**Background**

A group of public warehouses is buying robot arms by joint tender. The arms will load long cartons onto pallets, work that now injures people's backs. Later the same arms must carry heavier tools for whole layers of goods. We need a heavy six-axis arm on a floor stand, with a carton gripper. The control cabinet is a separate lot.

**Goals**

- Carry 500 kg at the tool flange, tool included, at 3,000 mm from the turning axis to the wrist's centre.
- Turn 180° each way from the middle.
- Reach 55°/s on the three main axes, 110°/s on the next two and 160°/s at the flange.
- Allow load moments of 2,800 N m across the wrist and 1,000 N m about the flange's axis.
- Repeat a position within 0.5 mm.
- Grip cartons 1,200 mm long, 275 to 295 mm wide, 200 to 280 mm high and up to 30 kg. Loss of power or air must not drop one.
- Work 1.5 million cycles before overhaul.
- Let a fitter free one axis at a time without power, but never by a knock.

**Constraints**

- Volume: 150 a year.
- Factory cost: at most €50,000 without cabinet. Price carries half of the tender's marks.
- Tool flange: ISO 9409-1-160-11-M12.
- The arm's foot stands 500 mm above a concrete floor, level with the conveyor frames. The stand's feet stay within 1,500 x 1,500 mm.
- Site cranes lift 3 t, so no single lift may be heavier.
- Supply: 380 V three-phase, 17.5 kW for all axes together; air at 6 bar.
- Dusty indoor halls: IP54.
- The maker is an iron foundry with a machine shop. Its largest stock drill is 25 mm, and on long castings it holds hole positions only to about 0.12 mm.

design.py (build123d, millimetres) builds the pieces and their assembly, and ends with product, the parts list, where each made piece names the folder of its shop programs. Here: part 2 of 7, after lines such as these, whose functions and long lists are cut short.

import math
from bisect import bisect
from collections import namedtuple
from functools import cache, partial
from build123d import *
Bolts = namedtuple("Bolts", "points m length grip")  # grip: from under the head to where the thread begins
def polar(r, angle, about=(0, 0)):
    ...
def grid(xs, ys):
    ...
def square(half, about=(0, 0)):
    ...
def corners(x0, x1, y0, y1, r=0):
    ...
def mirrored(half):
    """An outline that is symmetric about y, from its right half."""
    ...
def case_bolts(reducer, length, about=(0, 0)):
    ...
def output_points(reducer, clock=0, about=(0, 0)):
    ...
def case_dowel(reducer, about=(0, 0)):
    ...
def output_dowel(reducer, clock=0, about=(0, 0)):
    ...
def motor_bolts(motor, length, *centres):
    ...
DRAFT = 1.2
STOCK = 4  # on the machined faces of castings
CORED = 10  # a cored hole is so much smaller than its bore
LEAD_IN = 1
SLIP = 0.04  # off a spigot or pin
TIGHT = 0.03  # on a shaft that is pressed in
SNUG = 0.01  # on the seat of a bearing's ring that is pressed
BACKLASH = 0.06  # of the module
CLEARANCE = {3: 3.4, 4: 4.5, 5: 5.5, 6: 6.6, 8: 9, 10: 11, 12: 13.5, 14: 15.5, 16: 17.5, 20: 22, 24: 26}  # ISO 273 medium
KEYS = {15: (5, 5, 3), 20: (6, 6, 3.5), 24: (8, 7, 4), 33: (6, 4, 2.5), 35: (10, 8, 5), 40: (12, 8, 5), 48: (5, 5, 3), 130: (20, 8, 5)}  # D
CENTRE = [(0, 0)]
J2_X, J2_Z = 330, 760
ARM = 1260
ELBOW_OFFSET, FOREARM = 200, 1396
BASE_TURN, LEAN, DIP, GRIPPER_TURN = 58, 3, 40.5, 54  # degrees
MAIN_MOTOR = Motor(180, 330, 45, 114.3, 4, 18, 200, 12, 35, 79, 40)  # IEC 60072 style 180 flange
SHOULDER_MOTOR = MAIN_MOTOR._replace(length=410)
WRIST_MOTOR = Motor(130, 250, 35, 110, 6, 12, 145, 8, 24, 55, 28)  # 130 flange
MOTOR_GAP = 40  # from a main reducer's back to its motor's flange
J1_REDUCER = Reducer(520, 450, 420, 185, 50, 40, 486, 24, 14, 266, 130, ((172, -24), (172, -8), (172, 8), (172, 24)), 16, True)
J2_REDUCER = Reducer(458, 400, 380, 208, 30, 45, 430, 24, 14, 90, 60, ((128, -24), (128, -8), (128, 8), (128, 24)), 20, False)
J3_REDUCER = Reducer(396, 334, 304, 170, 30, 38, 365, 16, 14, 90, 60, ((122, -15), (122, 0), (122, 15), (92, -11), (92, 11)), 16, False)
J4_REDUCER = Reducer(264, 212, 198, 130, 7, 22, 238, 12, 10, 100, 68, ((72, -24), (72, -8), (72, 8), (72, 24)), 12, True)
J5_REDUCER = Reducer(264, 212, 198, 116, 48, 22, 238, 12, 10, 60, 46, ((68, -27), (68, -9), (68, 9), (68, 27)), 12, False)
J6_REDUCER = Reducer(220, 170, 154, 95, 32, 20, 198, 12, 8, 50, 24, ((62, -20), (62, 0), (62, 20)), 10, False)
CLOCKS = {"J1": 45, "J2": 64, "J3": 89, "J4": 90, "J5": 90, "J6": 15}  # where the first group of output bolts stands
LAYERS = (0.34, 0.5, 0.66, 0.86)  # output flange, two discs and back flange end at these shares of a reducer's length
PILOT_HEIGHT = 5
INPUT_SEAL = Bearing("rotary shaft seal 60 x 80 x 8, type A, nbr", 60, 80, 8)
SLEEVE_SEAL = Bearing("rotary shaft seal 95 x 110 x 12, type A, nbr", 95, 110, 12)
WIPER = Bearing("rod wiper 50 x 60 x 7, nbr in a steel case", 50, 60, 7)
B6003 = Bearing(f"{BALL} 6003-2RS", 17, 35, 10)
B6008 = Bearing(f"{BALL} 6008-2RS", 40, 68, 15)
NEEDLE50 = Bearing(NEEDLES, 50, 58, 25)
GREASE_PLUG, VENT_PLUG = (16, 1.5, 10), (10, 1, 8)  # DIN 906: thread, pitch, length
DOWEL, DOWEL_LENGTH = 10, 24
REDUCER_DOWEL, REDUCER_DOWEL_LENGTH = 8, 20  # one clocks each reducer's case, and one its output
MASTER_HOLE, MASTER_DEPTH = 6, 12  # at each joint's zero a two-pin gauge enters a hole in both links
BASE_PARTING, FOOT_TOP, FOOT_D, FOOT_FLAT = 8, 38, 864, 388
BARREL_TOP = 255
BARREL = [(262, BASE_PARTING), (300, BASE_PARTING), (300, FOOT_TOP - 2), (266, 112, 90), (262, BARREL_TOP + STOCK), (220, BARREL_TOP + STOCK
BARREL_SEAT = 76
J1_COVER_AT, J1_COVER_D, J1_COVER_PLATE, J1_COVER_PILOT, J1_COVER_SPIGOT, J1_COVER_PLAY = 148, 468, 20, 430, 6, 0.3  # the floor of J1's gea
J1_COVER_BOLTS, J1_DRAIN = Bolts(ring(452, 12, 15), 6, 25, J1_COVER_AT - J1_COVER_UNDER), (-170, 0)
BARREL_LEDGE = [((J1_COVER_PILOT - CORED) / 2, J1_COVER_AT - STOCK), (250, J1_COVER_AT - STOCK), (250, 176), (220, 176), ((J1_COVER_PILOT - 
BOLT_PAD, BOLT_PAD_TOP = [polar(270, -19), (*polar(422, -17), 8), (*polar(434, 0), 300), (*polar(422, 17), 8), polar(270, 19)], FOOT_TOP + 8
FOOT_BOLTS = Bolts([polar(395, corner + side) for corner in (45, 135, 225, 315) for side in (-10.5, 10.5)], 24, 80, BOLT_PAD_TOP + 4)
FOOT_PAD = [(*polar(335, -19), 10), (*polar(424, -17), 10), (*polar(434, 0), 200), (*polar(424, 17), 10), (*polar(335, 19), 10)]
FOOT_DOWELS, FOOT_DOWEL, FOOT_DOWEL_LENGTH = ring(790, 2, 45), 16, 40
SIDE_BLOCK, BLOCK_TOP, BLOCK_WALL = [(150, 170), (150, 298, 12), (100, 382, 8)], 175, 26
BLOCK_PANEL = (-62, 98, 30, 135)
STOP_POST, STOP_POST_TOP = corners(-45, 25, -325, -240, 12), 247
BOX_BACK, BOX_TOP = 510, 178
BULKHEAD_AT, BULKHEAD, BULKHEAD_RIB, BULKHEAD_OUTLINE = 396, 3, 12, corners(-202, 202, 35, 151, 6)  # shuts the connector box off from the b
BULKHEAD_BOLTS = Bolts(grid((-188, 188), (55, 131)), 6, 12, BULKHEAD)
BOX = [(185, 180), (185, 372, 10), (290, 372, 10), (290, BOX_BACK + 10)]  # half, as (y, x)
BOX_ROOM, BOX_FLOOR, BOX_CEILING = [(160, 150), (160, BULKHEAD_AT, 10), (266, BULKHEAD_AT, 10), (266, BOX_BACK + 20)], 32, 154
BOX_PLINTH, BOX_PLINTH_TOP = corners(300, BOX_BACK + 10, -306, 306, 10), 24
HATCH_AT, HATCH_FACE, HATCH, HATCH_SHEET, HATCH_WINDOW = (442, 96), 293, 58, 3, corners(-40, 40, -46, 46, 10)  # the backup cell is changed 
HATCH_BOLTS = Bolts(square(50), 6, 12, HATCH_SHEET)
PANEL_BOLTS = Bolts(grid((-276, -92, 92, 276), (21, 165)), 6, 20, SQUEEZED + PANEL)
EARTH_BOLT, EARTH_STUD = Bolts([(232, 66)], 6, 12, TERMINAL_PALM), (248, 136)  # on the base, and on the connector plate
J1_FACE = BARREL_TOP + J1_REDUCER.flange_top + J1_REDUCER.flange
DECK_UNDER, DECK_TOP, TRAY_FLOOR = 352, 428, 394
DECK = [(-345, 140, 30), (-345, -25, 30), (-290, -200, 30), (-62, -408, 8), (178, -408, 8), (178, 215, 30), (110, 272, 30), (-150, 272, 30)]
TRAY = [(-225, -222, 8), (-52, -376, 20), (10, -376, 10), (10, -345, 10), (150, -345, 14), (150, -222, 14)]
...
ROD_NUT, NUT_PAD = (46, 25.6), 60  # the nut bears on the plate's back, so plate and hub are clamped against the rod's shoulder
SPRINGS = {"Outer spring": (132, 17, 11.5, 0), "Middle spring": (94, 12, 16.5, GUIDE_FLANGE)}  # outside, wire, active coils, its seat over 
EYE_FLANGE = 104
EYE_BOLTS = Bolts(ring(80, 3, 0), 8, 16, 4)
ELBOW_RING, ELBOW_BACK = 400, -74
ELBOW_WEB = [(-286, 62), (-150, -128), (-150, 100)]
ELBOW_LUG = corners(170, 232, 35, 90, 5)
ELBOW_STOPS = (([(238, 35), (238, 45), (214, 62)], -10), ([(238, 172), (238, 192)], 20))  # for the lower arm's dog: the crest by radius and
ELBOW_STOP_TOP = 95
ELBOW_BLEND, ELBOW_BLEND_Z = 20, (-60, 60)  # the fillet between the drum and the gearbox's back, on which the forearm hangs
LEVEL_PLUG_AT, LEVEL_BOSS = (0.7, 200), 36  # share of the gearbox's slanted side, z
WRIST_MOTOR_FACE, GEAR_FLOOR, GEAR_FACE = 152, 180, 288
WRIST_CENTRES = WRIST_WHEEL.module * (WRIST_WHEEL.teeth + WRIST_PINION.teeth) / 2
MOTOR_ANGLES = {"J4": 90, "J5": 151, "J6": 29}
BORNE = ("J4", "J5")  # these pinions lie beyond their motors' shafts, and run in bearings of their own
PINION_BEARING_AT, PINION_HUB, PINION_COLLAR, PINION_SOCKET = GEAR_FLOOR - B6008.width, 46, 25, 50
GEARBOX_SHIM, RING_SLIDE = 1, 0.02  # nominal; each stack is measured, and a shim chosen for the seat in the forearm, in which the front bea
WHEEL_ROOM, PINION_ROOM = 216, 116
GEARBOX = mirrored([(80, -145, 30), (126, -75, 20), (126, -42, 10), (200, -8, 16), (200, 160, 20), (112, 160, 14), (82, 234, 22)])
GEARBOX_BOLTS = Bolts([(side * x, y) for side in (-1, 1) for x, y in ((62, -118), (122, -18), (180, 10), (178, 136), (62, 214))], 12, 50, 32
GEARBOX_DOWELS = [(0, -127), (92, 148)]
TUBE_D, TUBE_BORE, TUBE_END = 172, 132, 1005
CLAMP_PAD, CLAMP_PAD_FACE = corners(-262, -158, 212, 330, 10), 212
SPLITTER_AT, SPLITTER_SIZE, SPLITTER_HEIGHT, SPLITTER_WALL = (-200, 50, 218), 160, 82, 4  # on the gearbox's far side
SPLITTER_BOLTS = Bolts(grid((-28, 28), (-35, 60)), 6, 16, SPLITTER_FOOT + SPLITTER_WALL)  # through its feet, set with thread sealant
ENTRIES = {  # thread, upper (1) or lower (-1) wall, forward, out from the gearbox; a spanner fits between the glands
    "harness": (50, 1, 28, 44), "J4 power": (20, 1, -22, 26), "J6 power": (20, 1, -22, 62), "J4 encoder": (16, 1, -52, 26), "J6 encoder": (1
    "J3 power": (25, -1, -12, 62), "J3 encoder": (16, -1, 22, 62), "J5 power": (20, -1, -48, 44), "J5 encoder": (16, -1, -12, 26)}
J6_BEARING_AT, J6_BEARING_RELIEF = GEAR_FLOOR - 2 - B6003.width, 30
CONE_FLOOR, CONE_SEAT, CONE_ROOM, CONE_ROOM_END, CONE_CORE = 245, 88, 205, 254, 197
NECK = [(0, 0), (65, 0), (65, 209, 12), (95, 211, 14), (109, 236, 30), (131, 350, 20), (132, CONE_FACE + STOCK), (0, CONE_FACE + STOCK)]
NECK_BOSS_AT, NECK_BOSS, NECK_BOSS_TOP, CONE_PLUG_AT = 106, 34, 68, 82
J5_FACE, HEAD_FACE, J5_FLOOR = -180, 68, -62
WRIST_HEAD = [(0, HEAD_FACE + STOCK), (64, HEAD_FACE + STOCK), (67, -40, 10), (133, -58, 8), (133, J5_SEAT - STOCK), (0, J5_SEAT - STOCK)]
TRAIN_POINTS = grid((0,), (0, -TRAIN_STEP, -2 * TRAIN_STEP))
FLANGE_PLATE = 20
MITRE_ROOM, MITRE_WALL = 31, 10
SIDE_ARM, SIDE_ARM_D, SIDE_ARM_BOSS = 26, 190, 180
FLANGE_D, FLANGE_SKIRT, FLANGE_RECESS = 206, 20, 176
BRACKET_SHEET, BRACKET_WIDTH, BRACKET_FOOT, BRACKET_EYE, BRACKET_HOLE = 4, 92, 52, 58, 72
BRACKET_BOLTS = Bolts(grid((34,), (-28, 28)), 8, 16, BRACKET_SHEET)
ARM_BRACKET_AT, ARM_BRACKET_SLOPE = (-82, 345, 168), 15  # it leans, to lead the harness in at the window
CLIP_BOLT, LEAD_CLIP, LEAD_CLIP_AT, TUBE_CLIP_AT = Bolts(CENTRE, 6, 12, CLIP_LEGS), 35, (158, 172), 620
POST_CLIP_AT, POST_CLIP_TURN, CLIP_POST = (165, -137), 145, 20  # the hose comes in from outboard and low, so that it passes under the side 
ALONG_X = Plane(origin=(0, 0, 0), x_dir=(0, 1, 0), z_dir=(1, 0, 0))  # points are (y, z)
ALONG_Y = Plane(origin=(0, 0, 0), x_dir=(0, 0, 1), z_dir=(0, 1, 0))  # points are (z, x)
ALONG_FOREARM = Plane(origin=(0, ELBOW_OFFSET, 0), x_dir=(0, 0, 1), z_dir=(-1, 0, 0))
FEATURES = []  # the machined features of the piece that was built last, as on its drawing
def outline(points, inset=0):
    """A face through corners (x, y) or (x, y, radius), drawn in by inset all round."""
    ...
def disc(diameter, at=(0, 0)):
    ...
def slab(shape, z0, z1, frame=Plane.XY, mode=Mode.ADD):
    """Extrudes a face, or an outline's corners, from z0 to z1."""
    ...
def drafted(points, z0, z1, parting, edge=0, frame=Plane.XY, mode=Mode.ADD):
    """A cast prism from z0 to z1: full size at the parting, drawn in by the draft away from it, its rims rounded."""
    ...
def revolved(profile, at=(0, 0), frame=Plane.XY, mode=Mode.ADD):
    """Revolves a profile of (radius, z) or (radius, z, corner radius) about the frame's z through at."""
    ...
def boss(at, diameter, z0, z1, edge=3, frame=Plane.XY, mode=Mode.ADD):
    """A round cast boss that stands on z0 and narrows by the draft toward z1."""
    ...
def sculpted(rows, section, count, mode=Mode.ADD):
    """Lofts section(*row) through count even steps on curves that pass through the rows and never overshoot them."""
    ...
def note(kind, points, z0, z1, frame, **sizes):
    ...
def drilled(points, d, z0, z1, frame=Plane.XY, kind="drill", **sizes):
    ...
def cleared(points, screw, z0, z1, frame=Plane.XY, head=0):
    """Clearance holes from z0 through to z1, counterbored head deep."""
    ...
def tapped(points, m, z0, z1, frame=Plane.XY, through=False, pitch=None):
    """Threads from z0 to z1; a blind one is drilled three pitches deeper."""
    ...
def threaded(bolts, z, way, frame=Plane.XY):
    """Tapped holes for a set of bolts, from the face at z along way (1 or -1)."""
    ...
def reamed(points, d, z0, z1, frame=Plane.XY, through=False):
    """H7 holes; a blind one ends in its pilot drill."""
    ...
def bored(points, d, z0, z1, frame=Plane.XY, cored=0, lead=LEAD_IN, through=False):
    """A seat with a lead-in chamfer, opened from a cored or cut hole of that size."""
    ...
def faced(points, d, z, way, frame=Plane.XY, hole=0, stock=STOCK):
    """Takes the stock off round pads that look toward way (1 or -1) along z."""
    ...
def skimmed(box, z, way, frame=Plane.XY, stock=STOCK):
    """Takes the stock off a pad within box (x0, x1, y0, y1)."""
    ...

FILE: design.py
def pocketed(shape, z0, z1, frame=Plane.XY, through=False):
    face = outline(shape) if isinstance(shape, list) else shape
    slab(face, z0, z1, frame, Mode.SUBTRACT)
    note("pocket", CENTRE, z0, z1, frame, face=frame.offset(z0) * face, through=through)


def lathed(profile):
    """The turned shape of a round piece, about z."""
    revolved(profile)
    FEATURES.append(dict(kind="turn", profile=profile))


def stepped(steps, bores=(), edge=0.5):
    """A turned profile from (diameter, from z, to z) steps outside and inside, with the edges that stand out broken."""
    sides = []
    for rows, sign in ((steps, 1), (bores, -1)):
        points = []
        for k, (d, z0, z1) in enumerate(rows):
            before, after = (all(sign * (d - other[0]) >= 2 * edge for other in side) for side in (rows[:k], rows[k + 1:]))
            points += [(d / 2 - sign * edge, z0), (d / 2, z0 + edge)] if before and d else [(d / 2, z0)]
            points += [(d / 2, z1 - edge), (d / 2 - sign * edge, z1)] if after and d else [(d / 2, z1)]
        sides.append(points)
    return sides[0] + (sides[1] or [(0, steps[0][1]), (0, steps[-1][2])])[::-1]


def plated(shape, thickness):
    """A piece that is cut from sheet or plate, lying on z = 0."""
    face = outline(shape) if isinstance(shape, list) else shape
    slab(face, 0, thickness)
    FEATURES.append(dict(kind="plate", face=face, thickness=thickness))


def pierced(shape, *holes):
    """A face with round holes (points, diameter)."""
    face = outline(shape) if isinstance(shape, list) else shape
    return face.cut(*(disc(d, at) for points, d in holes for at in points)).face()


def round_bar(d, z0, z1, at=(0, 0), frame=Plane.XY, mode=Mode.ADD):
    slab(disc(d, at), z0, z1, frame, mode)


def toothed(gear, tip=1.05, root=1.25):
    """The face of an involute gear, 20 degrees, with a tooth on +x."""
    pitch = gear.module * gear.teeth / 2
    base, outer, inner = pitch * math.cos(math.radians(20)), pitch + tip * gear.module, pitch - root * gear.module
    roll = [math.tan(a) - a for a in (math.acos(min(1, base / r)) for r in (pitch, max(base, inner), (max(base, inner) + outer) / 2, outer))]
    halves = [math.degrees((math.pi * gear.module / 2 - BACKLASH * gear.module) / 2 / pitch + roll[0] - turn) for turn in roll[1:]]
    flank, edges = list(zip((max(base, inner), (max(base, inner) + outer) / 2, outer), halves)), []
    for k in range(gear.teeth):
        a, step = 360 * k / gear.teeth, 360 / gear.teeth
        rise, fall = [polar(r, a - half) for r, half in flank], [polar(r, a + half) for r, half in reversed(flank)]
        edges += [Edge.make_three_point_arc(*rise), Edge.make_three_point_arc(rise[-1], polar(outer, a), fall[0]), Edge.make_three_point_arc(*fall)]
        edges.append(Edge.make_three_point_arc(polar(inner, a + halves[0]), polar(inner, a + step / 2), polar(inner, a + step - halves[0])))
        if base > inner:
            edges += [Edge.make_line(polar(inner, a - halves[0]), rise[0]), Edge.make_line(fall[-1], polar(inner, a + halves[0]))]
    return Face(Wire(edges))


def hobbed(gear, z):
    slab(Face(Wire.make_circle(gear_d(gear) / 2 + gear.module), [toothed(gear).outer_wire()]), z - 0.5, z + gear.width + 0.5, mode=Mode.SUBTRACT)
    FEATURES.append(dict(kind="hob", gear=gear, z=z))


def spline_hole(gear):
    """Corners of the broached hole that takes a hobbed spline."""
    r, step = gear.module * gear.teeth / 2, 360 / gear.teeth
    flank = ((r - 0.85 * gear.module, 0.345), (r, 0.26), (r + 1.1 * gear.module, 0.13 - 0.3 / gear.teeth))
    return [polar(radius, (k + side * share) * step) for k in range(gear.teeth) for side in (-1, 1) for radius, share in flank[::-side]]


def spline_pilot(gear):
    return gear.module * (gear.teeth - 2)


def splined(gear, z0, z1):
    slab(spline_hole(gear), z0, z1, mode=Mode.SUBTRACT)
    FEATURES.append(dict(kind="broach", z=(z0, z1), section={"type": "polygon", "outline": spline_hole(gear)}))


def keywayed(shaft, z0, z1):
    """A hub's keyway, on +x."""
    width, height, depth = KEYS[shaft]
    top = shaft / 2 + height - depth + 0.3
    slab(corners(0, top, -width / 2, width / 2), z0, z1, mode=Mode.SUBTRACT)
    FEATURES.append(dict(kind="broach", z=(z0, z1), section={"type": "keyway", "w": width, "to": top}))


def key_outline(shaft, z0, z1, slack=0):
    half = KEYS[shaft][0] / 2 - slack
    return corners(-half, half, z0 + slack, z1 - slack, half)


def key_seat(shaft, z0, z1):
    """A shaft's keyseat, on +x."""
    pocketed(key_outline(shaft, z0, z1), shaft / 2 + TIGHT, shaft / 2 - KEYS[shaft][2], ALONG_X)


def fitted_key(shaft, z0, z1):
    """The key that a bought shaft comes with."""
    width, height, depth = KEYS[shaft]
    slab(key_outline(shaft, z0, z1, 0.01), shaft / 2 - depth, shaft / 2 - depth + height, ALONG_X)


def gear_d(gear):
    return gear.module * (gear.teeth + 2)


def meshed(first, second, towards, phase=0):
    """How far the second gear is turned to mesh with the first, which is turned by phase and sees it at that angle."""
    return towards + 180 + 180 / second.teeth - (phase - towards) * first.teeth / second.teeth


@cache
def features(make):
    """Builds a piece, and gives it with its machined features."""
    FEATURES.clear()
    return make(), list(FEATURES)


# ---------------------------------------------------------------- Bolt sets that depend on two pieces
J1_CASE_BOLTS = case_bolts(J1_REDUCER, 60)
J2_CASE_BOLTS = case_bolts(J2_REDUCER, 65, (-J2_X, J2_Z))
J3_CASE_BOLTS = case_bolts(J3_REDUCER, 60)
J4_CASE_BOLTS = case_bolts(J4_REDUCER, 35)
J5_CASE_BOLTS = case_bolts(J5_REDUCER, 35)
J6_CASE_BOLTS = case_bolts(J6_REDUCER, 30)
J1_BOLTS = Bolts(output_points(J1_REDUCER, CLOCKS["J1"]), J1_REDUCER.bolt, 180, round(LAYERS[3] * J1_REDUCER.length))
J2_BOLTS = Bolts(output_points(J2_REDUCER, CLOCKS["J2"]), J2_REDUCER.bolt, 60, HUB_TOP - J2_FACE - J2_REDUCER.bolt - COUNTERSUNK)
J3_BOLTS = Bolts(output_points(J3_REDUCER, CLOCKS["J3"], (0, ARM)), J3_REDUCER.bolt, 55, DISH_FLOOR - J3_FACE - 12)
J4_BOLTS = Bolts(output_points(J4_REDUCER, CLOCKS["J4"]), J4_REDUCER.bolt, 130, round(LAYERS[3] * J4_REDUCER.length))
J5_BOLTS = Bolts(output_points(J5_REDUCER, CLOCKS["J5"]), J5_REDUCER.bolt, 30, SIDE_ARM - J5_REDUCER.bolt - 1)
J6_BOLTS = Bolts(output_points(J6_REDUCER, CLOCKS["J6"]), J6_REDUCER.bolt, 20, FLANGE_PLATE - J6_REDUCER.bolt - 1)
J1_MOTOR_BOLTS = motor_bolts(MAIN_MOTOR, 35, J1_MOTOR_AT)
J2_MOTOR_BOLTS = motor_bolts(SHOULDER_MOTOR, 35, (-J2_X, J2_Z))
J3_MOTOR_BOLTS = motor_bolts(MAIN_MOTOR, 35, (0, 0))
WRIST_MOTORS_AT = {axis: polar(WRIST_CENTRES, angle) for axis, angle in MOTOR_ANGLES.items()}
BORNE_AT = [WRIST_MOTORS_AT[axis] for axis in BORNE]
WRIST_MOTOR_BOLTS = motor_bolts(WRIST_MOTOR, 25, *WRIST_MOTORS_AT.values())
J2_SEAT = J2_FACE - J2_REDUCER.flange_top - J2_REDUCER.flange
J3_SEAT = J3_FACE - J3_REDUCER.flange_top - J3_REDUCER.flange
J2_MOTOR_FACE = J2_FACE - J2_REDUCER.length - MOTOR_GAP
J3_MOTOR_FACE = J3_FACE - J3_REDUCER.length - MOTOR_GAP
CHEEK_FACES = [BALANCER_Z + side * (TRUNNION_FACE + CHEEK_GAP + CHEEK_THICKNESS) for side in (1, -1)]
EYE_REACH = math.dist(TRUNNION, polar(math.hypot(*EYE_PIN), math.degrees(math.atan2(EYE_PIN[1], EYE_PIN[0])) - LEAN, (-J2_X, J2_Z)))
BUFFER_FRAME = Plane.XZ.location * Pos(-J2_X, J2_Z) * Rot(0, 0, BUFFER_ANGLE)
BUFFER_PLANE = Plane(BUFFER_FRAME * Pos(BUFFER_RADIUS, BUFFER_SIZE[1], BUFFER_AT) * Rot(90, 0, 0))
BRACKET_SEATS = {  # the harness passes along the bracket's x
    "turret": Plane(origin=(-105, -272, TRAY_FLOOR)),
    "arm": Plane(origin=ARM_BRACKET_AT, x_dir=(0, *polar(1, -ARM_BRACKET_SLOPE)), z_dir=(0, *polar(1, 90 - ARM_BRACKET_SLOPE))),
    "elbow": Plane(origin=(-182, 243, CLAMP_PAD_FACE), x_dir=(-0.66, 0.75, 0), z_dir=(0, 0, 1))}
SPLITTER_SEAT = Plane(origin=ALONG_FOREARM.from_local_coords(SPLITTER_AT), x_dir=(-1, 0, 0), z_dir=(0, 0, -1))
ENTRY_PLANES = {lead: Plane(origin=(x, wall * SPLITTER_SIZE / 2, z), x_dir=(1, 0, 0), z_dir=(0, wall, 0)) for lead, (_, wall, x, z) in ENTRIES.items()}
SPRING_PLATE_AT = EYE_SHANK + ROD_LENGTH + PLATE_HUB_HEIGHT - EYE_REACH
SPRING_FITTED = {name: round(SPRING_PLATE_AT - BALANCER_FLOOR - sizes[3], 2) for name, sizes in SPRINGS.items()}
DOG_PLANE = Plane(origin=DOG_AT, x_dir=(-1, 0, 0), z_dir=(0, 1, 0))
HATCH_PLANE = Plane(origin=(HATCH_AT[0], -HATCH_FACE, HATCH_AT[1]), x_dir=(1, 0, 0), z_dir=(0, -1, 0))
GEARBOX_SLANT = Vector(*GEARBOX[1][:2]) - Vector(*GEARBOX[0][:2])
LEVEL_PLANE = Plane(ALONG_FOREARM.location * Plane(origin=Vector(*GEARBOX[0][:2], LEVEL_PLUG_AT[1]) + GEARBOX_SLANT * LEVEL_PLUG_AT[0], z_dir=GEARBOX_SLANT.cross(Vector(0, 0, 1))).offset(2).location)
CLIP_SEATS = {  # the origin is the screw's; the bundle passes along y, on the side of -x
    "turret": Plane(origin=(*LEAD_CLIP_AT, DECK_TOP)),
    "forearm": Plane(origin=(-TUBE_D / 2, 0, TUBE_CLIP_AT), x_dir=(0, -1, 0), z_dir=(-1, 0, 0)),
    "gripper": Plane(origin=(*POST_CLIP_AT, CLIP_POST), x_dir=(*polar(1, POST_CLIP_TURN), 0))}
GREASE_WAYS = {  # to fill and vent each gear room: mouth, the way out, depth
    "turret": [*(((*at, DECK_TOP), (0, 0, 1), DECK_TOP - J1_ROOM_TOP) for at in ((-70, -75), (95, -36))),
               *(((x, -UPRIGHT_BACK, z), (0, 1, 0), J2_MOTOR_FACE + MOTOR_GAP - 8 - UPRIGHT_BACK) for x, z in (polar(150, angle, (-J2_X, J2_Z)) for angle in (90, 300)))],
    "elbow": [*(((*polar(144, angle), ELBOW_BACK), (0, 0, -1), J3_MOTOR_FACE + MOTOR_GAP - 8 - ELBOW_BACK) for angle in (180, 270)),
              ((-230, ELBOW_OFFSET + GEARBOX[6][1], 0), (0, 1, 0), 28), ((-255, ELBOW_OFFSET + GEARBOX[0][1], 0), (0, -1, 0), 38), (LEVEL_PLANE.origin, LEVEL_PLANE.z_dir, 46)],
    "J1 cover": [((*J1_DRAIN, 0), (0, 0, -1), J1_COVER_PLATE)],
    "wrist": [((-66, 0, 10), (-1, 0, 0), 17), ((NECK_BOSS_AT, 0, NECK_BOSS_TOP), (0, 0, 1), 18),
              *(((NECK[2][1], y, 0), (-1, 0, 0), CONE_FLOOR + STOCK - NECK[2][1]) for y in (-CONE_PLUG_AT, CONE_PLUG_AT))],
    "tilt": [((MITRE_ROOM + MITRE_WALL - 1.5, TRAIN_POINTS[2][1], 0), (1, 0, 0), MITRE_WALL)]}
J1_MASTER = (Vector(*DECK[2][:2]) - Vector(*DECK[1][:2])).cross(Vector(0, 0, 1)).normalized()  # square to the slanted edge beside the deck's front
MASTERS = {  # mouth and way out of the mastering holes, from J1 to J6
    "base": [(J1_MASTER * 263 + (0, 0, 238), J1_MASTER)],
    "turret": [(J1_MASTER * J1_MASTER.dot(Vector(*DECK[1][:2])) + (0, 0, 390), J1_MASTER), ((-J2_X - UPRIGHT_D / 2, 0, J2_Z), (-1, 0, 0))],
    "arm": [((-HUB_D / 2, 0, 118), (-1, 0, 0)), ((HEAD_D / 2, ARM, 145), (1, 0, 0))],
    "elbow": [((ELBOW_RING / 2, 0, 30), (1, 0, 0))],
    "forearm": [((0, TUBE_D / 2, 950), (0, 1, 0))],
    "wrist": [((330, 128, 0), (0, 1, 0)), ((0, WRIST_HEAD[3][0], -82), (0, 1, 0))],
    "side arm": [((-SIDE_ARM_D / 2, 0, J5_FACE - SIDE_ARM / 2), (-1, 0, 0))],
    "tilt": [((-111, -190, 0), (-1, 0, 0))],
    "flange": [((-FLANGE_D / 2, 0, -FLANGE_PLATE - FLANGE_SKIRT / 2), (-1, 0, 0))]}


def box_bolts(size):
    """Two screws through a bought box or valve of that size."""
    return Bolts(grid((0,), (9 - size[1] / 2, size[1] / 2 - 9)), 5, 30, 24)


def greased(casting, plug=GREASE_PLUG):
    for at, out, depth in GREASE_WAYS[casting]:
        mouth = Plane(origin=at, z_dir=out)
        if depth > 3 * plug[0]:
            drilled(CENTRE, plug[0] - plug[1], 0, -depth, mouth)
            tapped(CENTRE, plug[0], 0, -2 * plug[2], mouth, pitch=plug[1])
        else:
            tapped(CENTRE, plug[0], 0, -depth, mouth, True, plug[1])


def mastered(link):
    for at, out in MASTERS[link]:
        reamed(CENTRE, MASTER_HOLE, 0, -MASTER_DEPTH, Plane(origin=at, z_dir=out))


def dowelled(at, z, way, frame=Plane.XY):
    """The hole for a reducer's dowel."""
    reamed([at], REDUCER_DOWEL, z, z + way * (REDUCER_DOWEL_LENGTH / 2 + 1), frame)


def main_seat(reducer, at, face, frame):
    """Seats of a main reducer, its input seal and its motor, on one axis."""
    seat, motor = face - reducer.flange_top - reducer.flange, face - reducer.length - MOTOR_GAP
    faced([at], reducer.flange_d + 4, seat, 1, frame, reducer.body_d - CORED)
    bored([at], reducer.body_d, seat, face - LAYERS[3] * reducer.length - 2, frame, reducer.body_d - CORED)
    dowelled(case_dowel(reducer, at), seat, -1, frame)
    faced([at], 256, motor, -1, frame, 56)
    bored([at], MAIN_MOTOR.spigot, motor, motor + MAIN_MOTOR.spigot_height + 2, frame, 56)
    bored([at], INPUT_SEAL.outside, motor + MAIN_MOTOR.spigot_height + 2, motor + 10 + INPUT_SEAL.width, frame, 56)
    bored([at], INPUT_SEAL.bore + 6, motor + 10 + INPUT_SEAL.width, motor + MOTOR_GAP - 7, frame, 56, 0, True)


def main_housing(reducer, at, face, outside, back, frame):
    """The cast drum round a main reducer, with its motor pad."""
    seat, motor = face - reducer.flange_top - reducer.flange, face - reducer.length - MOTOR_GAP
    pad = min(reducer.flange_d / 2 + 2, outside / 2)
    revolved([(0, motor - STOCK), (127, motor - STOCK), (129, back), (outside / 2, back, 14), (outside / 2, seat - 3), (pad, seat - 2), (pad, seat + STOCK), (0, seat + STOCK)], at, frame)


def main_room(reducer, at, face, frame):
    floor, inner = face - reducer.length - 8, (reducer.body_d - CORED) / 2
    revolved([(0, floor - 50), (28, floor - 50), (28, floor), (inner, floor, 5), (inner, face + 40), (0, face + 40)], at, frame, Mode.SUBTRACT)


# ---------------------------------------------------------------- Base
def turned_by(points, angle):
    return [(*polar(math.hypot(x, y), math.degrees(math.atan2(y, x)) + angle), *rest) for x, y, *rest in points]


def moved_by(points, to):
    return [(x + to[0], y + to[1], *rest) for x, y, *rest in points]


@cache
def base_casting():
    with BuildPart() as base:
        boss((0, 0), FOOT_D, BASE_PARTING, FOOT_TOP, 6)
        drafted(corners(-FOOT_FLAT, BOX_BACK, -FOOT_FLAT - 6, FOOT_FLAT + 6), BASE_PARTING, FOOT_TOP + 1, BASE_PARTING, mode=Mode.INTERSECT)
        for corner in (45, 135, 225, 315):
            drafted(turned_by(FOOT_PAD, corner), -STOCK, BASE_PARTING, BASE_PARTING)
            drafted(turned_by(BOLT_PAD, corner), FOOT_TOP - 2, BOLT_PAD_TOP, FOOT_TOP - 2, 3)
        revolved([(0, BASE_PARTING), *BARREL[1:5], (0, BARREL[4][1])])
        for side in (0, 180):
            drafted(turned_by(mirrored(SIDE_BLOCK), side), BASE_PARTING, BLOCK_TOP, BASE_PARTING, 5)
            drafted(turned_by(corners(*BLOCK_PANEL[:2], 360, SIDE_BLOCK[2][1] + 5, 4), side), BASE_PARTING, BLOCK_PANEL[3], BASE_PARTING, 3)
        drafted(STOP_POST, BLOCK_TOP - 2, STOP_POST_TOP, BLOCK_TOP - 2, 5)
        drafted(turned_by(mirrored(BOX), -90), BASE_PARTING, BOX_TOP, BASE_PARTING, 6)
        drafted(BOX_PLINTH, BASE_PARTING, BOX_PLINTH_TOP, BASE_PARTING, 3)
        slab(corners(-HATCH - 2, HATCH + 2, -HATCH - 2, HATCH + 2, 8), -10, 0, HATCH_PLANE)
        slab(corners(BOX_BACK, BOX_BACK + 30, -320, 320), 0, BOX_TOP + 5, mode=Mode.SUBTRACT)
        revolved([(0, BARREL[5][1]), *BARREL[5:], BARREL[0], (0, BASE_PARTING)], mode=Mode.SUBTRACT)
        slab(turned_by(mirrored(BOX_ROOM), -90), BOX_FLOOR, BOX_CEILING, mode=Mode.SUBTRACT)
        for z, way in ((BOX_FLOOR, 1), (BOX_CEILING, -1)):
            slab(corners(BULKHEAD_AT - BULKHEAD_RIB, BULKHEAD_AT, -172, 172), z - 2 * way, z + way * BULKHEAD_RIB)
        for side in (0, 180):
            slab(turned_by(mirrored([(118, 200), (118, 288, 12), (82, SIDE_BLOCK[2][1] - BLOCK_WALL, 12)]), side), 0, BLOCK_TOP - BLOCK_WALL, mode=Mode.SUBTRACT)
        slab(HATCH_WINDOW, BOX_ROOM[3][0] - HATCH_FACE - 10, 0, HATCH_PLANE, Mode.SUBTRACT)
        revolved(BARREL_LEDGE)
    return base.part


def make_base():
    with BuildPart() as base:
        add(base_casting())
        for corner in (45, 135, 225, 315):
            skimmed((310, 440, -130, 130), 0, -1, Plane.XY.rotated((0, 0, corner)))
        faced(CENTRE, 2 * BARREL[4][0] + 2, BARREL_TOP, 1, hole=2 * BARREL[5][0])
        bored(CENTRE, J1_REDUCER.body_d, BARREL_TOP, BARREL_TOP - BARREL_SEAT, cored=2 * BARREL[5][0])
        threaded(J1_CASE_BOLTS, BARREL_TOP, -1)
        dowelled(case_dowel(J1_REDUCER), BARREL_TOP, -1)
        faced(CENTRE, J1_COVER_D + 2, J1_COVER_AT, -1, hole=J1_COVER_PILOT - CORED)
        bored(CENTRE, J1_COVER_PILOT, J1_COVER_AT, BARREL_TOP - BARREL_SEAT, cored=J1_COVER_PILOT - CORED, through=True)
        threaded(J1_COVER_BOLTS, J1_COVER_AT, 1)
        drilled(FOOT_BOLTS.points, 25, BOLT_PAD_TOP, -STOCK)  # the largest stock drill
        reamed(FOOT_DOWELS, FOOT_DOWEL, 0, FOOT_DOWEL_LENGTH / 2 + 1)
        threaded(PANEL_BOLTS, BOX_BACK, -1, ALONG_X)
        threaded(BULKHEAD_BOLTS, BULKHEAD_AT, -1, ALONG_X)
        threaded(EARTH_BOLT, BULKHEAD_AT, -1, ALONG_X)
        threaded(HATCH_BOLTS, 0, -1, HATCH_PLANE)
        mastered("base")
    return base.part


def make_j1_cover():
    """z = 0 on its underside."""
    top, seat = J1_COVER_PLATE, J1_COVER_PLATE - SLEEVE_SEAL.width
    with BuildPart() as cover:
        plated(pierced(disc(J1_COVER_D), (CENTRE, SLEEVE_SEAL.bore - 5)), top)
        spigot((0, 0), J1_COVER_PILOT - J1_COVER_PLAY, top, top - J1_COVER_SPIGOT, J1_COVER_D + 2)
        bored(CENTRE, SLEEVE_SEAL.outside, top, seat, cored=SLEEVE_SEAL.bore - 5)
        bored(CENTRE, SLEEVE_SEAL.bore + 3, seat, 0, cored=SLEEVE_SEAL.bore - 5, lead=0, through=True)
        cleared(J1_COVER_BOLTS.points, J1_COVER_BOLTS.m, 0, top - J1_COVER_SPIGOT)
        greased("J1 cover")
    return cover.part


def make_hatch():
    with BuildPart() as hatch:  # bedded in sealant
        plated(pierced(corners(-HATCH, HATCH, -HATCH, HATCH, 6), (HATCH_BOLTS.points, CLEARANCE[HATCH_BOLTS.m])), HATCH_SHEET)
    return hatch.part

# ---------------------------------------------------------------- Turret
def buffer_seat():
    face, top = BUFFER_SIZE[1], BUFFER_AT + BUFFER_SIZE[2] / 2
    with BuildPart() as seat:
        slab(BUFFER_SEAT, BUFFER_SEAT_BACK, top)
        slab([(BUFFER_SEAT[0][1], BUFFER_SEAT_FLOOR), (face, BUFFER_SEAT_FLOOR, BUFFER_SEAT_FILLET), (face, top), (BUFFER_SEAT[0][1], top)], 0, 2 * BUFFER_RADIUS, ALONG_X, Mode.SUBTRACT)
        round_bar(UPRIGHT_D + 8, J2_SEAT - 5, top, mode=Mode.SUBTRACT)  # clear of the reducer's flange
        drafted(BUFFER_POCKET, BUFFER_SEAT_BACK, BUFFER_POCKET_FLOOR, BUFFER_SEAT_BACK, 6, mode=Mode.SUBTRACT)
    return seat.part


@cache
def turret_casting():
    side, j2 = Plane.XZ, (-J2_X, J2_Z)
    with BuildPart() as turret:
        drafted(DECK, DECK_UNDER, DECK_TOP, DECK_UNDER, 4)
        drafted(TRAY, TRAY_FLOOR, DECK_TOP, DECK_TOP, mode=Mode.SUBTRACT)
        drafted(DECK_LUG, DECK_UNDER, DECK_LUG_TOP, DECK_UNDER, 3)
        low, high, waist = DECK_UNDER - DOG_AT[2], DECK_TOP - DOG_AT[2], DOG_WIDTH / 2 / math.cos(math.radians(DOG_SWING))
        slab(corners(-DOG_LUG, DOG_LUG, low, high), -12, DOG_LUG_DEPTH, DOG_PLANE)
        slab(mirrored([(waist + abs(z) * math.tan(math.radians(DOG_SWING)), z) for z in (low - 1, 0, high + 1)]), 0, DOG_LUG_DEPTH, DOG_PLANE, Mode.SUBTRACT)  # its flanks take the dog's blow
        boss((0, 0), J1_REDUCER.race_d + 10, DECK_UNDER, J1_FACE - STOCK, 1)
        drafted(corners(*J1_PAD, 12), DECK_TOP - 2, J1_MOTOR_FACE + STOCK, DECK_TOP - 2)
        boss((0, 0), SLEEVE_FLANGE + 2, DECK_TOP - 2, J1_MOTOR_FACE + STOCK, 1)
        slab(DECK_BEAM, CHEEK_FACES[1] + 8, CHEEK_FACES[0] - 8, side)
        for shape, face, way in ((CHEEK, CHEEK_FACES[0], -1), (FAR_CHEEK, CHEEK_FACES[1], 1)):
            drafted(shape, *sorted((face + way * 2, face + way * CHEEK_THICKNESS)), face + way * CHEEK_THICKNESS, 3, side)
            boss(TRUNNION, TRUNNION_FLANGE + 6, face + way * 4, face - way * STOCK, 1, side)
        drafted(UPRIGHT_WEB, UPRIGHT_BACK + 4, J2_SEAT - 6, UPRIGHT_BACK + 4, 8, side)
        slab(UPRIGHT_POCKET, UPRIGHT_BACK, J2_SEAT - 6 - UPRIGHT_WALL, side, Mode.SUBTRACT)
        slab(UPRIGHT_WINDOW, UPRIGHT_BACK, J2_SEAT, side, Mode.SUBTRACT)
        for pocket in DECK_POCKETS:
            drafted(pocket, TRAY_FLOOR, UPRIGHT_POCKET[0][1] + 2, UPRIGHT_POCKET[0][1] + 2, mode=Mode.SUBTRACT)
        slab(PAD_POCKET, DECK_UNDER, PAD_POCKET_TOP, mode=Mode.SUBTRACT)
        main_housing(J2_REDUCER, j2, J2_FACE, UPRIGHT_D, UPRIGHT_BACK, side)
        drafted(moved_by(HOIST_LUG, j2), -45, J2_SEAT - 8, -45, 3, side)
        add(BUFFER_FRAME * buffer_seat())
        slab(moved_by(REAR_STOP_SHELF, j2), *REAR_STOP_SHELF_Z, side)
        slab(moved_by(REAR_STOP, j2), 0, REAR_STOP_TOP, side)
        main_room(J2_REDUCER, j2, J2_FACE, side)
        round_bar(J1_REDUCER.pilot - CORED, J1_FACE - 10, J1_ROOM_TOP, mode=Mode.SUBTRACT)
        round_bar(SLEEVE_D - CORED, J1_FACE, J1_MOTOR_FACE + 10, mode=Mode.SUBTRACT)
        round_bar(J1_PINION_ROOM, J1_FACE - 10, J1_MOTOR_FACE + 10, J1_MOTOR_AT, mode=Mode.SUBTRACT)
        round_bar(TRUNNION_SEAT - CORED, CHEEK_FACES[1] - 10, CHEEK_FACES[0] + 10, TRUNNION, side, Mode.SUBTRACT)
    return turret.part


def make_turret():
    side = Plane.XZ
    edge = Vector(*DECK[3][:2]) - Vector(*DECK[2][:2])
    slant = Plane(origin=Vector(*DECK[2][:2], DECK_HOLES[0][1]) + edge * DECK_EDGE_HOLE, x_dir=edge, z_dir=edge.cross(Vector(0, 0, 1)))
    with BuildPart() as turret:
        add(turret_casting())
        faced(CENTRE, J1_REDUCER.race_d + 10, J1_FACE, -1, hole=J1_REDUCER.pilot - CORED)
        bored(CENTRE, J1_REDUCER.pilot, J1_FACE, J1_ROOM_TOP - 2, cored=J1_REDUCER.pilot - CORED)  # on past the wheel
        threaded(J1_BOLTS, J1_FACE, 1)
        dowelled(output_dowel(J1_REDUCER, CLOCKS["J1"]), J1_FACE, 1)
        skimmed(J1_PAD, J1_MOTOR_FACE, 1)
        faced(CENTRE, SLEEVE_FLANGE + 2, J1_MOTOR_FACE, 1, hole=SLEEVE_D - CORED)
        bored(CENTRE, SLEEVE_D, J1_MOTOR_FACE, J1_ROOM_TOP, cored=SLEEVE_D - CORED, through=True)
        bored([J1_MOTOR_AT], MAIN_MOTOR.spigot, J1_MOTOR_FACE, J1_MOTOR_FACE - MAIN_MOTOR.spigot_height - 2, cored=J1_PINION_ROOM)
        threaded(J1_MOTOR_BOLTS, J1_MOTOR_FACE, -1)
        threaded(SLEEVE_BOLTS, J1_MOTOR_FACE, -1)
        threaded(BRACKET_BOLTS, 0, -1, BRACKET_SEATS["turret"])
        main_seat(J2_REDUCER, (-J2_X, J2_Z), J2_FACE, side)
        threaded(J2_CASE_BOLTS, J2_SEAT, -1, side)
        threaded(J2_MOTOR_BOLTS, J2_MOTOR_FACE, 1, side)
        greased("turret")
        for face, way in zip(CHEEK_FACES, (1, -1)):
            faced([TRUNNION], TRUNNION_FLANGE + 6, face, way, side, TRUNNION_SEAT - CORED)
            bored([TRUNNION], TRUNNION_SEAT, face, face - way * CHEEK_THICKNESS, side, TRUNNION_SEAT - CORED, through=True)
            threaded(TRUNNION_BOLTS._replace(points=moved_by(TRUNNION_BOLTS.points, TRUNNION)), face, -way, side)
        threaded(BUFFER_BOLTS, 0, -1, BUFFER_PLANE)
        tapped(CENTRE, DOG_THREAD, 0, -DOG_THREAD_LENGTH - 4, DOG_PLANE)
        threaded(CLIP_BOLT, 0, -1, CLIP_SEATS["turret"])
        mastered("turret")
        tapped(DECK_HOLES[1:], 16, DECK_SIDE, DECK_SIDE - 20, side)  # for the transport brackets
        tapped(CENTRE, 16, 0, -14, slant)
        tapped([CHEEK_HOLE], 16, CHEEK_FACES[0] - 2, CHEEK_FACES[0] - 24, side)
    return turret.part


def make_stop_dog():
    with BuildPart() as dog:  # it hangs loose on its pin
        plated(mirrored([(DOG_TIP / 2, -DOG_LENGTH, 8), (DOG_WIDTH / 2, -DOG_WIDTH, 60), (DOG_WIDTH / 2, DOG_TAIL, 8)]), DOG_PLATE)
        drilled(CENTRE, DOG_PIN + 0.5, DOG_PLATE, 0)
    return dog.part


# ---------------------------------------------------------------- Lower arm
def arm_section(y, front, back, inner, outer, bevel):
    below, above = ((level * math.tan(math.radians(DRAFT))) for level in (ARM_PARTING - inner, outer - ARM_PARTING))
    points = [(inner, front + below, 10), (inner, back - below, 10), (ARM_PARTING, back), (outer - bevel, back - above, 10), (outer, back - above - bevel, 10), (outer, front + above, 22), (ARM_PARTING, front)]
    return ALONG_Y.offset(y) * outline(points)


@cache
def lower_arm_casting():
    top = (0, ARM)
    with BuildPart() as arm:
        sculpted(ARM_ROWS, arm_section, 18)
        loft([ALONG_Y.offset(y) * outline(corners(floor, ceiling, front, back, 16)) for y, front, back, floor, ceiling in ARM_ROOM], ruled=True, mode=Mode.SUBTRACT)
        drafted(ARM_LIP, ARM_PARTING - 20, 255, ARM_PARTING, 6)
        drafted(EAR, EAR_FROM, EAR_FACE - 1, EAR_FROM, 3)
        boss(EYE_PIN, EYE_FLANGE + 8, EAR_FACE - 4, EAR_FACE + STOCK, 1)
        drafted(EAR, J2_FACE + 5, HUB_TOP - 1, ARM_PARTING, 2)
        drafted(ARM_PAD, 272, ARM_PAD_TOP, 272, 8)
        drafted(ARM_STRIP, 285, ARM_STRIP_TOP, 285, 3)
        drafted(ARM_DOG, ARM_DOG_TIP, 112, 112, 3)
        drafted(moved_by(HEAD_DOG, top), HEAD_DOG_TIP, 138, 138, 3)
        slab(HUB_NOTCH, HUB_TOP, 320, mode=Mode.SUBTRACT)
        slab(BOLT_WINDOW, HUB_TOP, 320, mode=Mode.SUBTRACT)
        slab(CABLE_WINDOW, 200, 320, mode=Mode.SUBTRACT)
        slab([(60, 20), (260, 20), (260, 190), (60, 100)], HUB_TOP, EAR_FROM, mode=Mode.SUBTRACT)  # the rod swings here
        low, high = (polar(r, -ARM_BRACKET_SLOPE, ARM_BRACKET_AT[1:]) for r in (BRACKET_FOOT + 6, -10))
        slab([(high[0], 130), (low[0], 130), (*low, 3), (*high, 3)], ARM_BRACKET_AT[0] - 50, ARM_BRACKET_AT[0] + 50, ALONG_X)
        revolved([(0, J2_FACE - STOCK), (HUB_PAD / 2, J2_FACE - STOCK), (HUB_PAD / 2 + 2, J2_FACE + 3), (HUB_D / 2 - 1, J2_FACE + 3, 6), (HUB_D / 2, ARM_PARTING), (HUB_D / 2 - 2, HUB_TOP), (0, HUB_TOP)])
        revolved([(0, J3_FACE - STOCK), (150, J3_FACE - STOCK), (152, J3_FACE + 2), (HEAD_D / 2 - 0.4, J3_FACE + 2, 6), (HEAD_D / 2, ARM_PARTING), (HEAD_D / 2 - 1.5, DISH_RIM, 12), (140, DISH_RIM), (140, DISH_FLOOR), (0, DISH_FLOOR)], top)
        drafted(moved_by(turned_by([(165, -42), (LIFT_EYE_AT + LIFT_EYE / 2, -27, 25), (LIFT_EYE_AT + LIFT_EYE / 2, 27, 25), (165, 42)], LIFT_EYE_ANGLE), top), *LIFT_EYE_Z, LIFT_EYE_Z[0], 3)
        drafted(moved_by(HEAD_LUG, top), 140, HEAD_LUG_TOP, ARM_PARTING, 3)
        slab(DISH, DISH_FLOOR, 320, mode=Mode.SUBTRACT)
        slab(corners(-130, 85, ARM - 200, ARM - 100, 10), DISH_FLOOR, 228, mode=Mode.SUBTRACT)  # the harness leaves here
        round_bar(NEEDLE50.bore - CORED, J2_FACE, EAR_FACE + 10, EYE_PIN, mode=Mode.SUBTRACT)
    return arm.part


def make_lower_arm():
    with BuildPart() as arm:
        add(lower_arm_casting())
        faced(CENTRE, HUB_PAD + 4, J2_FACE, -1)
        faced([(0, ARM)], J3_REDUCER.race_d, J3_FACE, -1)
        bored(CENTRE, J2_REDUCER.pilot, J2_FACE, J2_FACE + PILOT_HEIGHT + 2)
        bored([(0, ARM)], J3_REDUCER.pilot, J3_FACE, J3_FACE + PILOT_HEIGHT + 2)
        cleared(J2_BOLTS.points, J2_BOLTS.m, HUB_TOP, J2_FACE - STOCK, head=HUB_TOP - J2_FACE - J2_BOLTS.grip)
        cleared(J3_BOLTS.points, J3_BOLTS.m, DISH_FLOOR, J3_FACE - STOCK, head=DISH_FLOOR - J3_FACE - J3_BOLTS.grip)
        faced([EYE_PIN], EYE_FLANGE + 8, EAR_FACE, 1, hole=NEEDLE50.bore - CORED)
        bored([EYE_PIN], NEEDLE50.bore, EAR_FACE, EAR_FACE - EYE_BORE_DEPTH, cored=NEEDLE50.bore - CORED)
        threaded(EYE_BOLTS._replace(points=moved_by(EYE_BOLTS.points, EYE_PIN)), EAR_FACE, -1)
        drilled([polar(LIFT_EYE_AT, LIFT_EYE_ANGLE, (0, ARM))], LIFT_EYE_HOLE, LIFT_EYE_Z[1], LIFT_EYE_Z[0] - 2)
        threaded(BRACKET_BOLTS, 0, -1, BRACKET_SEATS["arm"])
        dowelled(output_dowel(J2_REDUCER, CLOCKS["J2"]), J2_FACE, 1)
        dowelled(output_dowel(J3_REDUCER, CLOCKS["J3"], (0, ARM)), J3_FACE, 1)
        tapped(ARM_PAD_HOLES, 8, ARM_PAD_TOP, ARM_PAD_TOP - 14)  # for the user's equipment
        tapped(moved_by([HEAD_LUG_HOLE], (0, ARM)), 10, HEAD_LUG_TOP, HEAD_LUG_TOP - 20)
        mastered("arm")
    return arm.part


# ---------------------------------------------------------------- Balancer castings; x runs back from the trunnions
def clover(diameter, tall, wide, blend):
    """Four lobes on (y, z), bridged above and below to tall and at the sides to wide."""
    with BuildSketch() as lobes:
        with Locations(square(LOBE_AT)):
            Circle(diameter / 2)
        Polygon(*mirrored([(tall, -LOBE_AT), (tall + LOBE_AT * math.tan(math.radians(DRAFT)), 0), (tall, LOBE_AT)]), align=None)
        Rectangle(2 * LOBE_AT, 2 * wide)
        valleys = [v for v in lobes.vertices() if abs(v.X) < LOBE_AT - 1 and abs(v.Y) > LOBE_AT]
        if blend:
            fillet(valleys, blend)
    return lobes.face()


@cache
def balancer_casting():
    with BuildPart() as housing:
        slab(clover(LOBE_D, LOBE_AT + LOBE_D / 2, LOBE_AT, 14), BALANCER_NOSE, BALANCER_BACK + STOCK, ALONG_X)
        fillet(housing.faces().sort_by(Axis.X)[0].edges(), 26)
        for at in GUIDE_BOLTS.points:
            round_bar(GUIDE_BOSS, BALANCER_FRONT - STOCK, BALANCER_FLOOR, at, ALONG_X)
        round_bar(GUIDE_HUB, BALANCER_FRONT - STOCK, BALANCER_FLOOR, frame=ALONG_X)
        for side in (1, -1):
            boss((0, 0), TRUNNION_BOSS, side * 95, side * (TRUNNION_FACE + STOCK), 2)
            slab(corners(BALANCER_BACK - 45, BALANCER_BACK + STOCK, -20, 20), side * 95, side * 138)
        boss((-285, 0), 40, 95, 150, 6)
        boss((120, 62), 36, -130, -168, 6, ALONG_Y)
        slab(clover(LOBE_BORE, 128, 88, 0), BALANCER_FLOOR, BALANCER_BACK + 10, ALONG_X, Mode.SUBTRACT)
        for at in square(LOBE_AT):
            boss(at, SPRING_SEAT, BALANCER_FLOOR - 1, BALANCER_FLOOR + 16, 4, ALONG_X)
        round_bar(GUIDE_SPIGOT - CORED, BALANCER_FRONT - 10, BALANCER_FLOOR, frame=ALONG_X, mode=Mode.SUBTRACT)
    return housing.part


def make_balancer_housing():
    with BuildPart() as housing:
        add(balancer_casting())
        skimmed((-125, 125, -135, 135), BALANCER_FRONT, -1, ALONG_X)
        bored(CENTRE, GUIDE_SPIGOT, BALANCER_FRONT, BALANCER_FLOOR, ALONG_X, GUIDE_SPIGOT - CORED, through=True)
        threaded(GUIDE_BOLTS, BALANCER_FRONT, 1, ALONG_X)
        skimmed((-161, 161, -160, 160), BALANCER_BACK, 1, ALONG_X)
        threaded(END_BOLTS, BALANCER_BACK, -1, ALONG_X)
        for side in (1, -1):
            faced(CENTRE, TRUNNION_BOSS, side * TRUNNION_FACE, side)
            bored(CENTRE, NEEDLE50.outside - SNUG, side * TRUNNION_FACE, side * (TRUNNION_FACE - TRUNNION_BORE_DEPTH))
    return housing.part


@cache
def rod_guide_casting():
    """z as the balancer's x."""
    back = GUIDE_FRONT + GUIDE_PLATE
    with BuildPart() as guide:
        drafted(GUIDE_OUTLINE, GUIDE_FRONT, back, back, 5)
        drafted(GUIDE_LUG, GUIDE_FRONT + 1, BALANCER_FRONT - 4, back, 3)
        for at in GUIDE_BOLTS.points:
            boss(at, GUIDE_BOSS, back, BALANCER_FRONT + STOCK, 2)
        boss((0, 0), GUIDE_HUB, back, BALANCER_FRONT + STOCK, 2)
        boss((0, 0), GUIDE_SPIGOT + CORED, BALANCER_FRONT + STOCK, BALANCER_FRONT + 12, 1)
        round_bar(GUIDE_HOLE, GUIDE_FRONT, BALANCER_FRONT + 12, mode=Mode.SUBTRACT)
    return guide.part


def spigot(at, d, z0, z1, clear, frame=Plane.XY):
    """Mills the round from its tip at z0 to its shoulder at z1, and the shoulder out to clear."""
    way = math.copysign(LEAD_IN, z1 - z0)
    revolved([(d / 2 - LEAD_IN, z0), (d / 2, z0 + way), (d / 2, z1), (clear / 2, z1), (clear / 2, z0)], at, frame, Mode.SUBTRACT)
    note("spigot", [at], z0, z1, frame, d=d, clear=clear)


def make_rod_guide():
    with BuildPart() as guide:
        add(rod_guide_casting())
        faced(GUIDE_BOLTS.points, GUIDE_BOSS, BALANCER_FRONT, 1)
        faced(CENTRE, GUIDE_SPIGOT + CORED, BALANCER_FRONT + 8, 1, hole=GUIDE_HOLE)
        spigot((0, 0), GUIDE_SPIGOT - SLIP, BALANCER_FRONT + 8, BALANCER_FRONT, GUIDE_HUB + 2)
        bored(CENTRE, BUSH_D, BALANCER_FRONT + 8, BALANCER_FRONT + 8 - BUSH_LENGTH, cored=GUIDE_HOLE)
        bored(CENTRE, WIPER.outside, GUIDE_FRONT, GUIDE_FRONT + WIPER.width + 1, cored=GUIDE_HOLE)
        cleared(GUIDE_BOLTS.points, GUIDE_BOLTS.m, GUIDE_FRONT, BALANCER_FRONT + STOCK, head=BALANCER_FRONT - GUIDE_FRONT - GUIDE_BOLTS.grip)
    return guide.part


@cache
def spring_plate_casting():
    (long, wide), hub, tip = SPRING_PLATE_SIZE, PLATE_HUB / 2, -PLATE_HUB_HEIGHT - STOCK
    taper = math.tan(math.radians(DRAFT))
    with BuildPart() as plate:
        drafted(corners(-long, long, -wide, wide), 0, SPRING_PLATE, 0)
        for at in square(LOBE_AT):
            boss(at, LOBE_BORE - 6, 0, SPRING_PLATE, 0)
            boss(at, SPRING_SEAT, 0, -SPRING_SEAT_HEIGHT, 4)
        revolved([(0, 1), (hub + PLATE_FILLET, 1), (hub + PLATE_FILLET, 0), (hub, 0, PLATE_FILLET), (hub + tip * taper, tip, 1), (0, tip)])
        for reach, angle in ((long - 2, 0), (wide - 2, 90)):
            rib = ((0, reach), (-SPRING_SEAT_HEIGHT, reach), (2 - PLATE_HUB_HEIGHT, hub - 2))
            loft([Plane.XY.offset(z) * outline(turned_by(corners(-half, half, -PLATE_RIB / 2, PLATE_RIB / 2), angle), -z * taper) for z, half in rib], ruled=True)
        boss((0, 0), NUT_PAD, SPRING_PLATE, SPRING_PLATE + STOCK, 1)
    return plate.part


def make_spring_plate():
    with BuildPart() as plate:
        add(spring_plate_casting())
        faced(CENTRE, NUT_PAD, SPRING_PLATE, 1)
        faced(CENTRE, PLATE_HUB, -PLATE_HUB_HEIGHT, -1)
        bored(CENTRE, ROD_THREAD + 1, -PLATE_HUB_HEIGHT, SPRING_PLATE, through=True)
    return plate.part


# ---------------------------------------------------------------- Elbow and forearm
def gear_room():
    with BuildSketch() as room:
        Circle(WHEEL_ROOM / 2)
        with Locations(*WRIST_MOTORS_AT.values()):
            Circle(PINION_ROOM / 2)
        fillet([v for v in room.vertices() if abs(math.hypot(v.X, v.Y) - WHEEL_ROOM / 2) < 0.01 and min(math.dist((v.X, v.Y), at) for at in WRIST_MOTORS_AT.values()) < PINION_ROOM / 2 + 0.01], 3)
    return room.face()


def elbow_blend():
    back = STOCK - WRIST_MOTOR_FACE
    with BuildSketch() as blend:
        Circle(ELBOW_RING / 2)
        add(outline(corners(-GEAR_FLOOR, back, 0, ELBOW_OFFSET)))
        fillet(blend.vertices().filter_by_position(Axis.X, back - 1, back + 1).sort_by(Axis.Y)[0], ELBOW_BLEND)
    return blend.face()


@cache
def elbow_casting():
    with BuildPart() as elbow:
        slab(GEARBOX, WRIST_MOTOR_FACE - STOCK, GEAR_FACE + STOCK, ALONG_FOREARM)
        round_bar(ELBOW_RING + 6, J3_SEAT - 2, 220, mode=Mode.SUBTRACT)
        for z in (ELBOW_BACK + 8, 26):
            drafted(ELBOW_WEB, z, z + 26, z + 13, 4)
        drafted(CLAMP_PAD, 196, CLAMP_PAD_FACE, 196, 3)
        drafted(ELBOW_LUG, ELBOW_BACK + 4, -14, -40, 3)
        for crest, foot in ELBOW_STOPS:
            start, end = crest[0][1], crest[-1][1]
            for inner, z0, z1 in ((ELBOW_RING / 2 - 10, foot, J3_SEAT - 4), (ELBOW_RING / 2 + 6, 40, ELBOW_STOP_TOP)):
                slab([polar(inner, start), *((*polar(*at), 4) for at in crest), polar(inner, end), polar(inner, (start + end) / 2)], z0, z1)
        round_bar(LEVEL_BOSS, -6, 0, frame=LEVEL_PLANE)
        main_housing(J3_REDUCER, (0, 0), J3_FACE, ELBOW_RING, ELBOW_BACK, Plane.XY)
        slab(elbow_blend(), *ELBOW_BLEND_Z)
        main_room(J3_REDUCER, (0, 0), J3_FACE, Plane.XY)
        slab(gear_room(), GEAR_FLOOR, GEAR_FACE + 10, ALONG_FOREARM, Mode.SUBTRACT)
        for axis, at in WRIST_MOTORS_AT.items():
            round_bar((B6008.outside if axis in BORNE else WRIST_MOTOR.spigot) - CORED, WRIST_MOTOR_FACE - 10, GEAR_FLOOR, at, ALONG_FOREARM, Mode.SUBTRACT)
    return elbow.part

def make_elbow_housing():
    with BuildPart() as elbow:
        add(elbow_casting())
        main_seat(J3_REDUCER, (0, 0), J3_FACE, Plane.XY)
        threaded(J3_CASE_BOLTS, J3_SEAT, -1)
        threaded(J3_MOTOR_BOLTS, J3_MOTOR_FACE, 1)
        greased("elbow")
        skimmed((-202, 202, -147, 236), GEAR_FACE, 1, ALONG_FOREARM)
        bored(CENTRE, B6003.outside + RING_SLIDE, GEAR_FLOOR, J6_BEARING_AT, ALONG_FOREARM)
        bored(CENTRE, J6_BEARING_RELIEF, J6_BEARING_AT, J6_BEARING_AT - 2, ALONG_FOREARM, lead=0)
        bored(BORNE_AT, B6008.outside - SNUG, GEAR_FLOOR, PINION_BEARING_AT, ALONG_FOREARM, B6008.outside - CORED)
        threaded(GEARBOX_BOLTS, GEAR_FACE, -1, ALONG_FOREARM)
        reamed(GEARBOX_DOWELS, DOWEL, GEAR_FACE, GEAR_FACE - DOWEL_LENGTH / 2, ALONG_FOREARM)
        skimmed((-202, 202, 7.5, 236), WRIST_MOTOR_FACE, -1, ALONG_FOREARM)
        bored([WRIST_MOTORS_AT["J6"]], WRIST_MOTOR.spigot, WRIST_MOTOR_FACE, GEAR_FLOOR, ALONG_FOREARM, WRIST_MOTOR.spigot - CORED, through=True)
        bored(BORNE_AT, WRIST_MOTOR.spigot, WRIST_MOTOR_FACE, WRIST_MOTOR_FACE + WRIST_MOTOR.spigot_height + 1, ALONG_FOREARM, B6008.outside - CORED)
        threaded(WRIST_MOTOR_BOLTS, WRIST_MOTOR_FACE, 1, ALONG_FOREARM)
        threaded(BRACKET_BOLTS, 0, -1, BRACKET_SEATS["elbow"])
        threaded(SPLITTER_BOLTS, 0, -1, SPLITTER_SEAT)
        mastered("elbow")
    return elbow.part
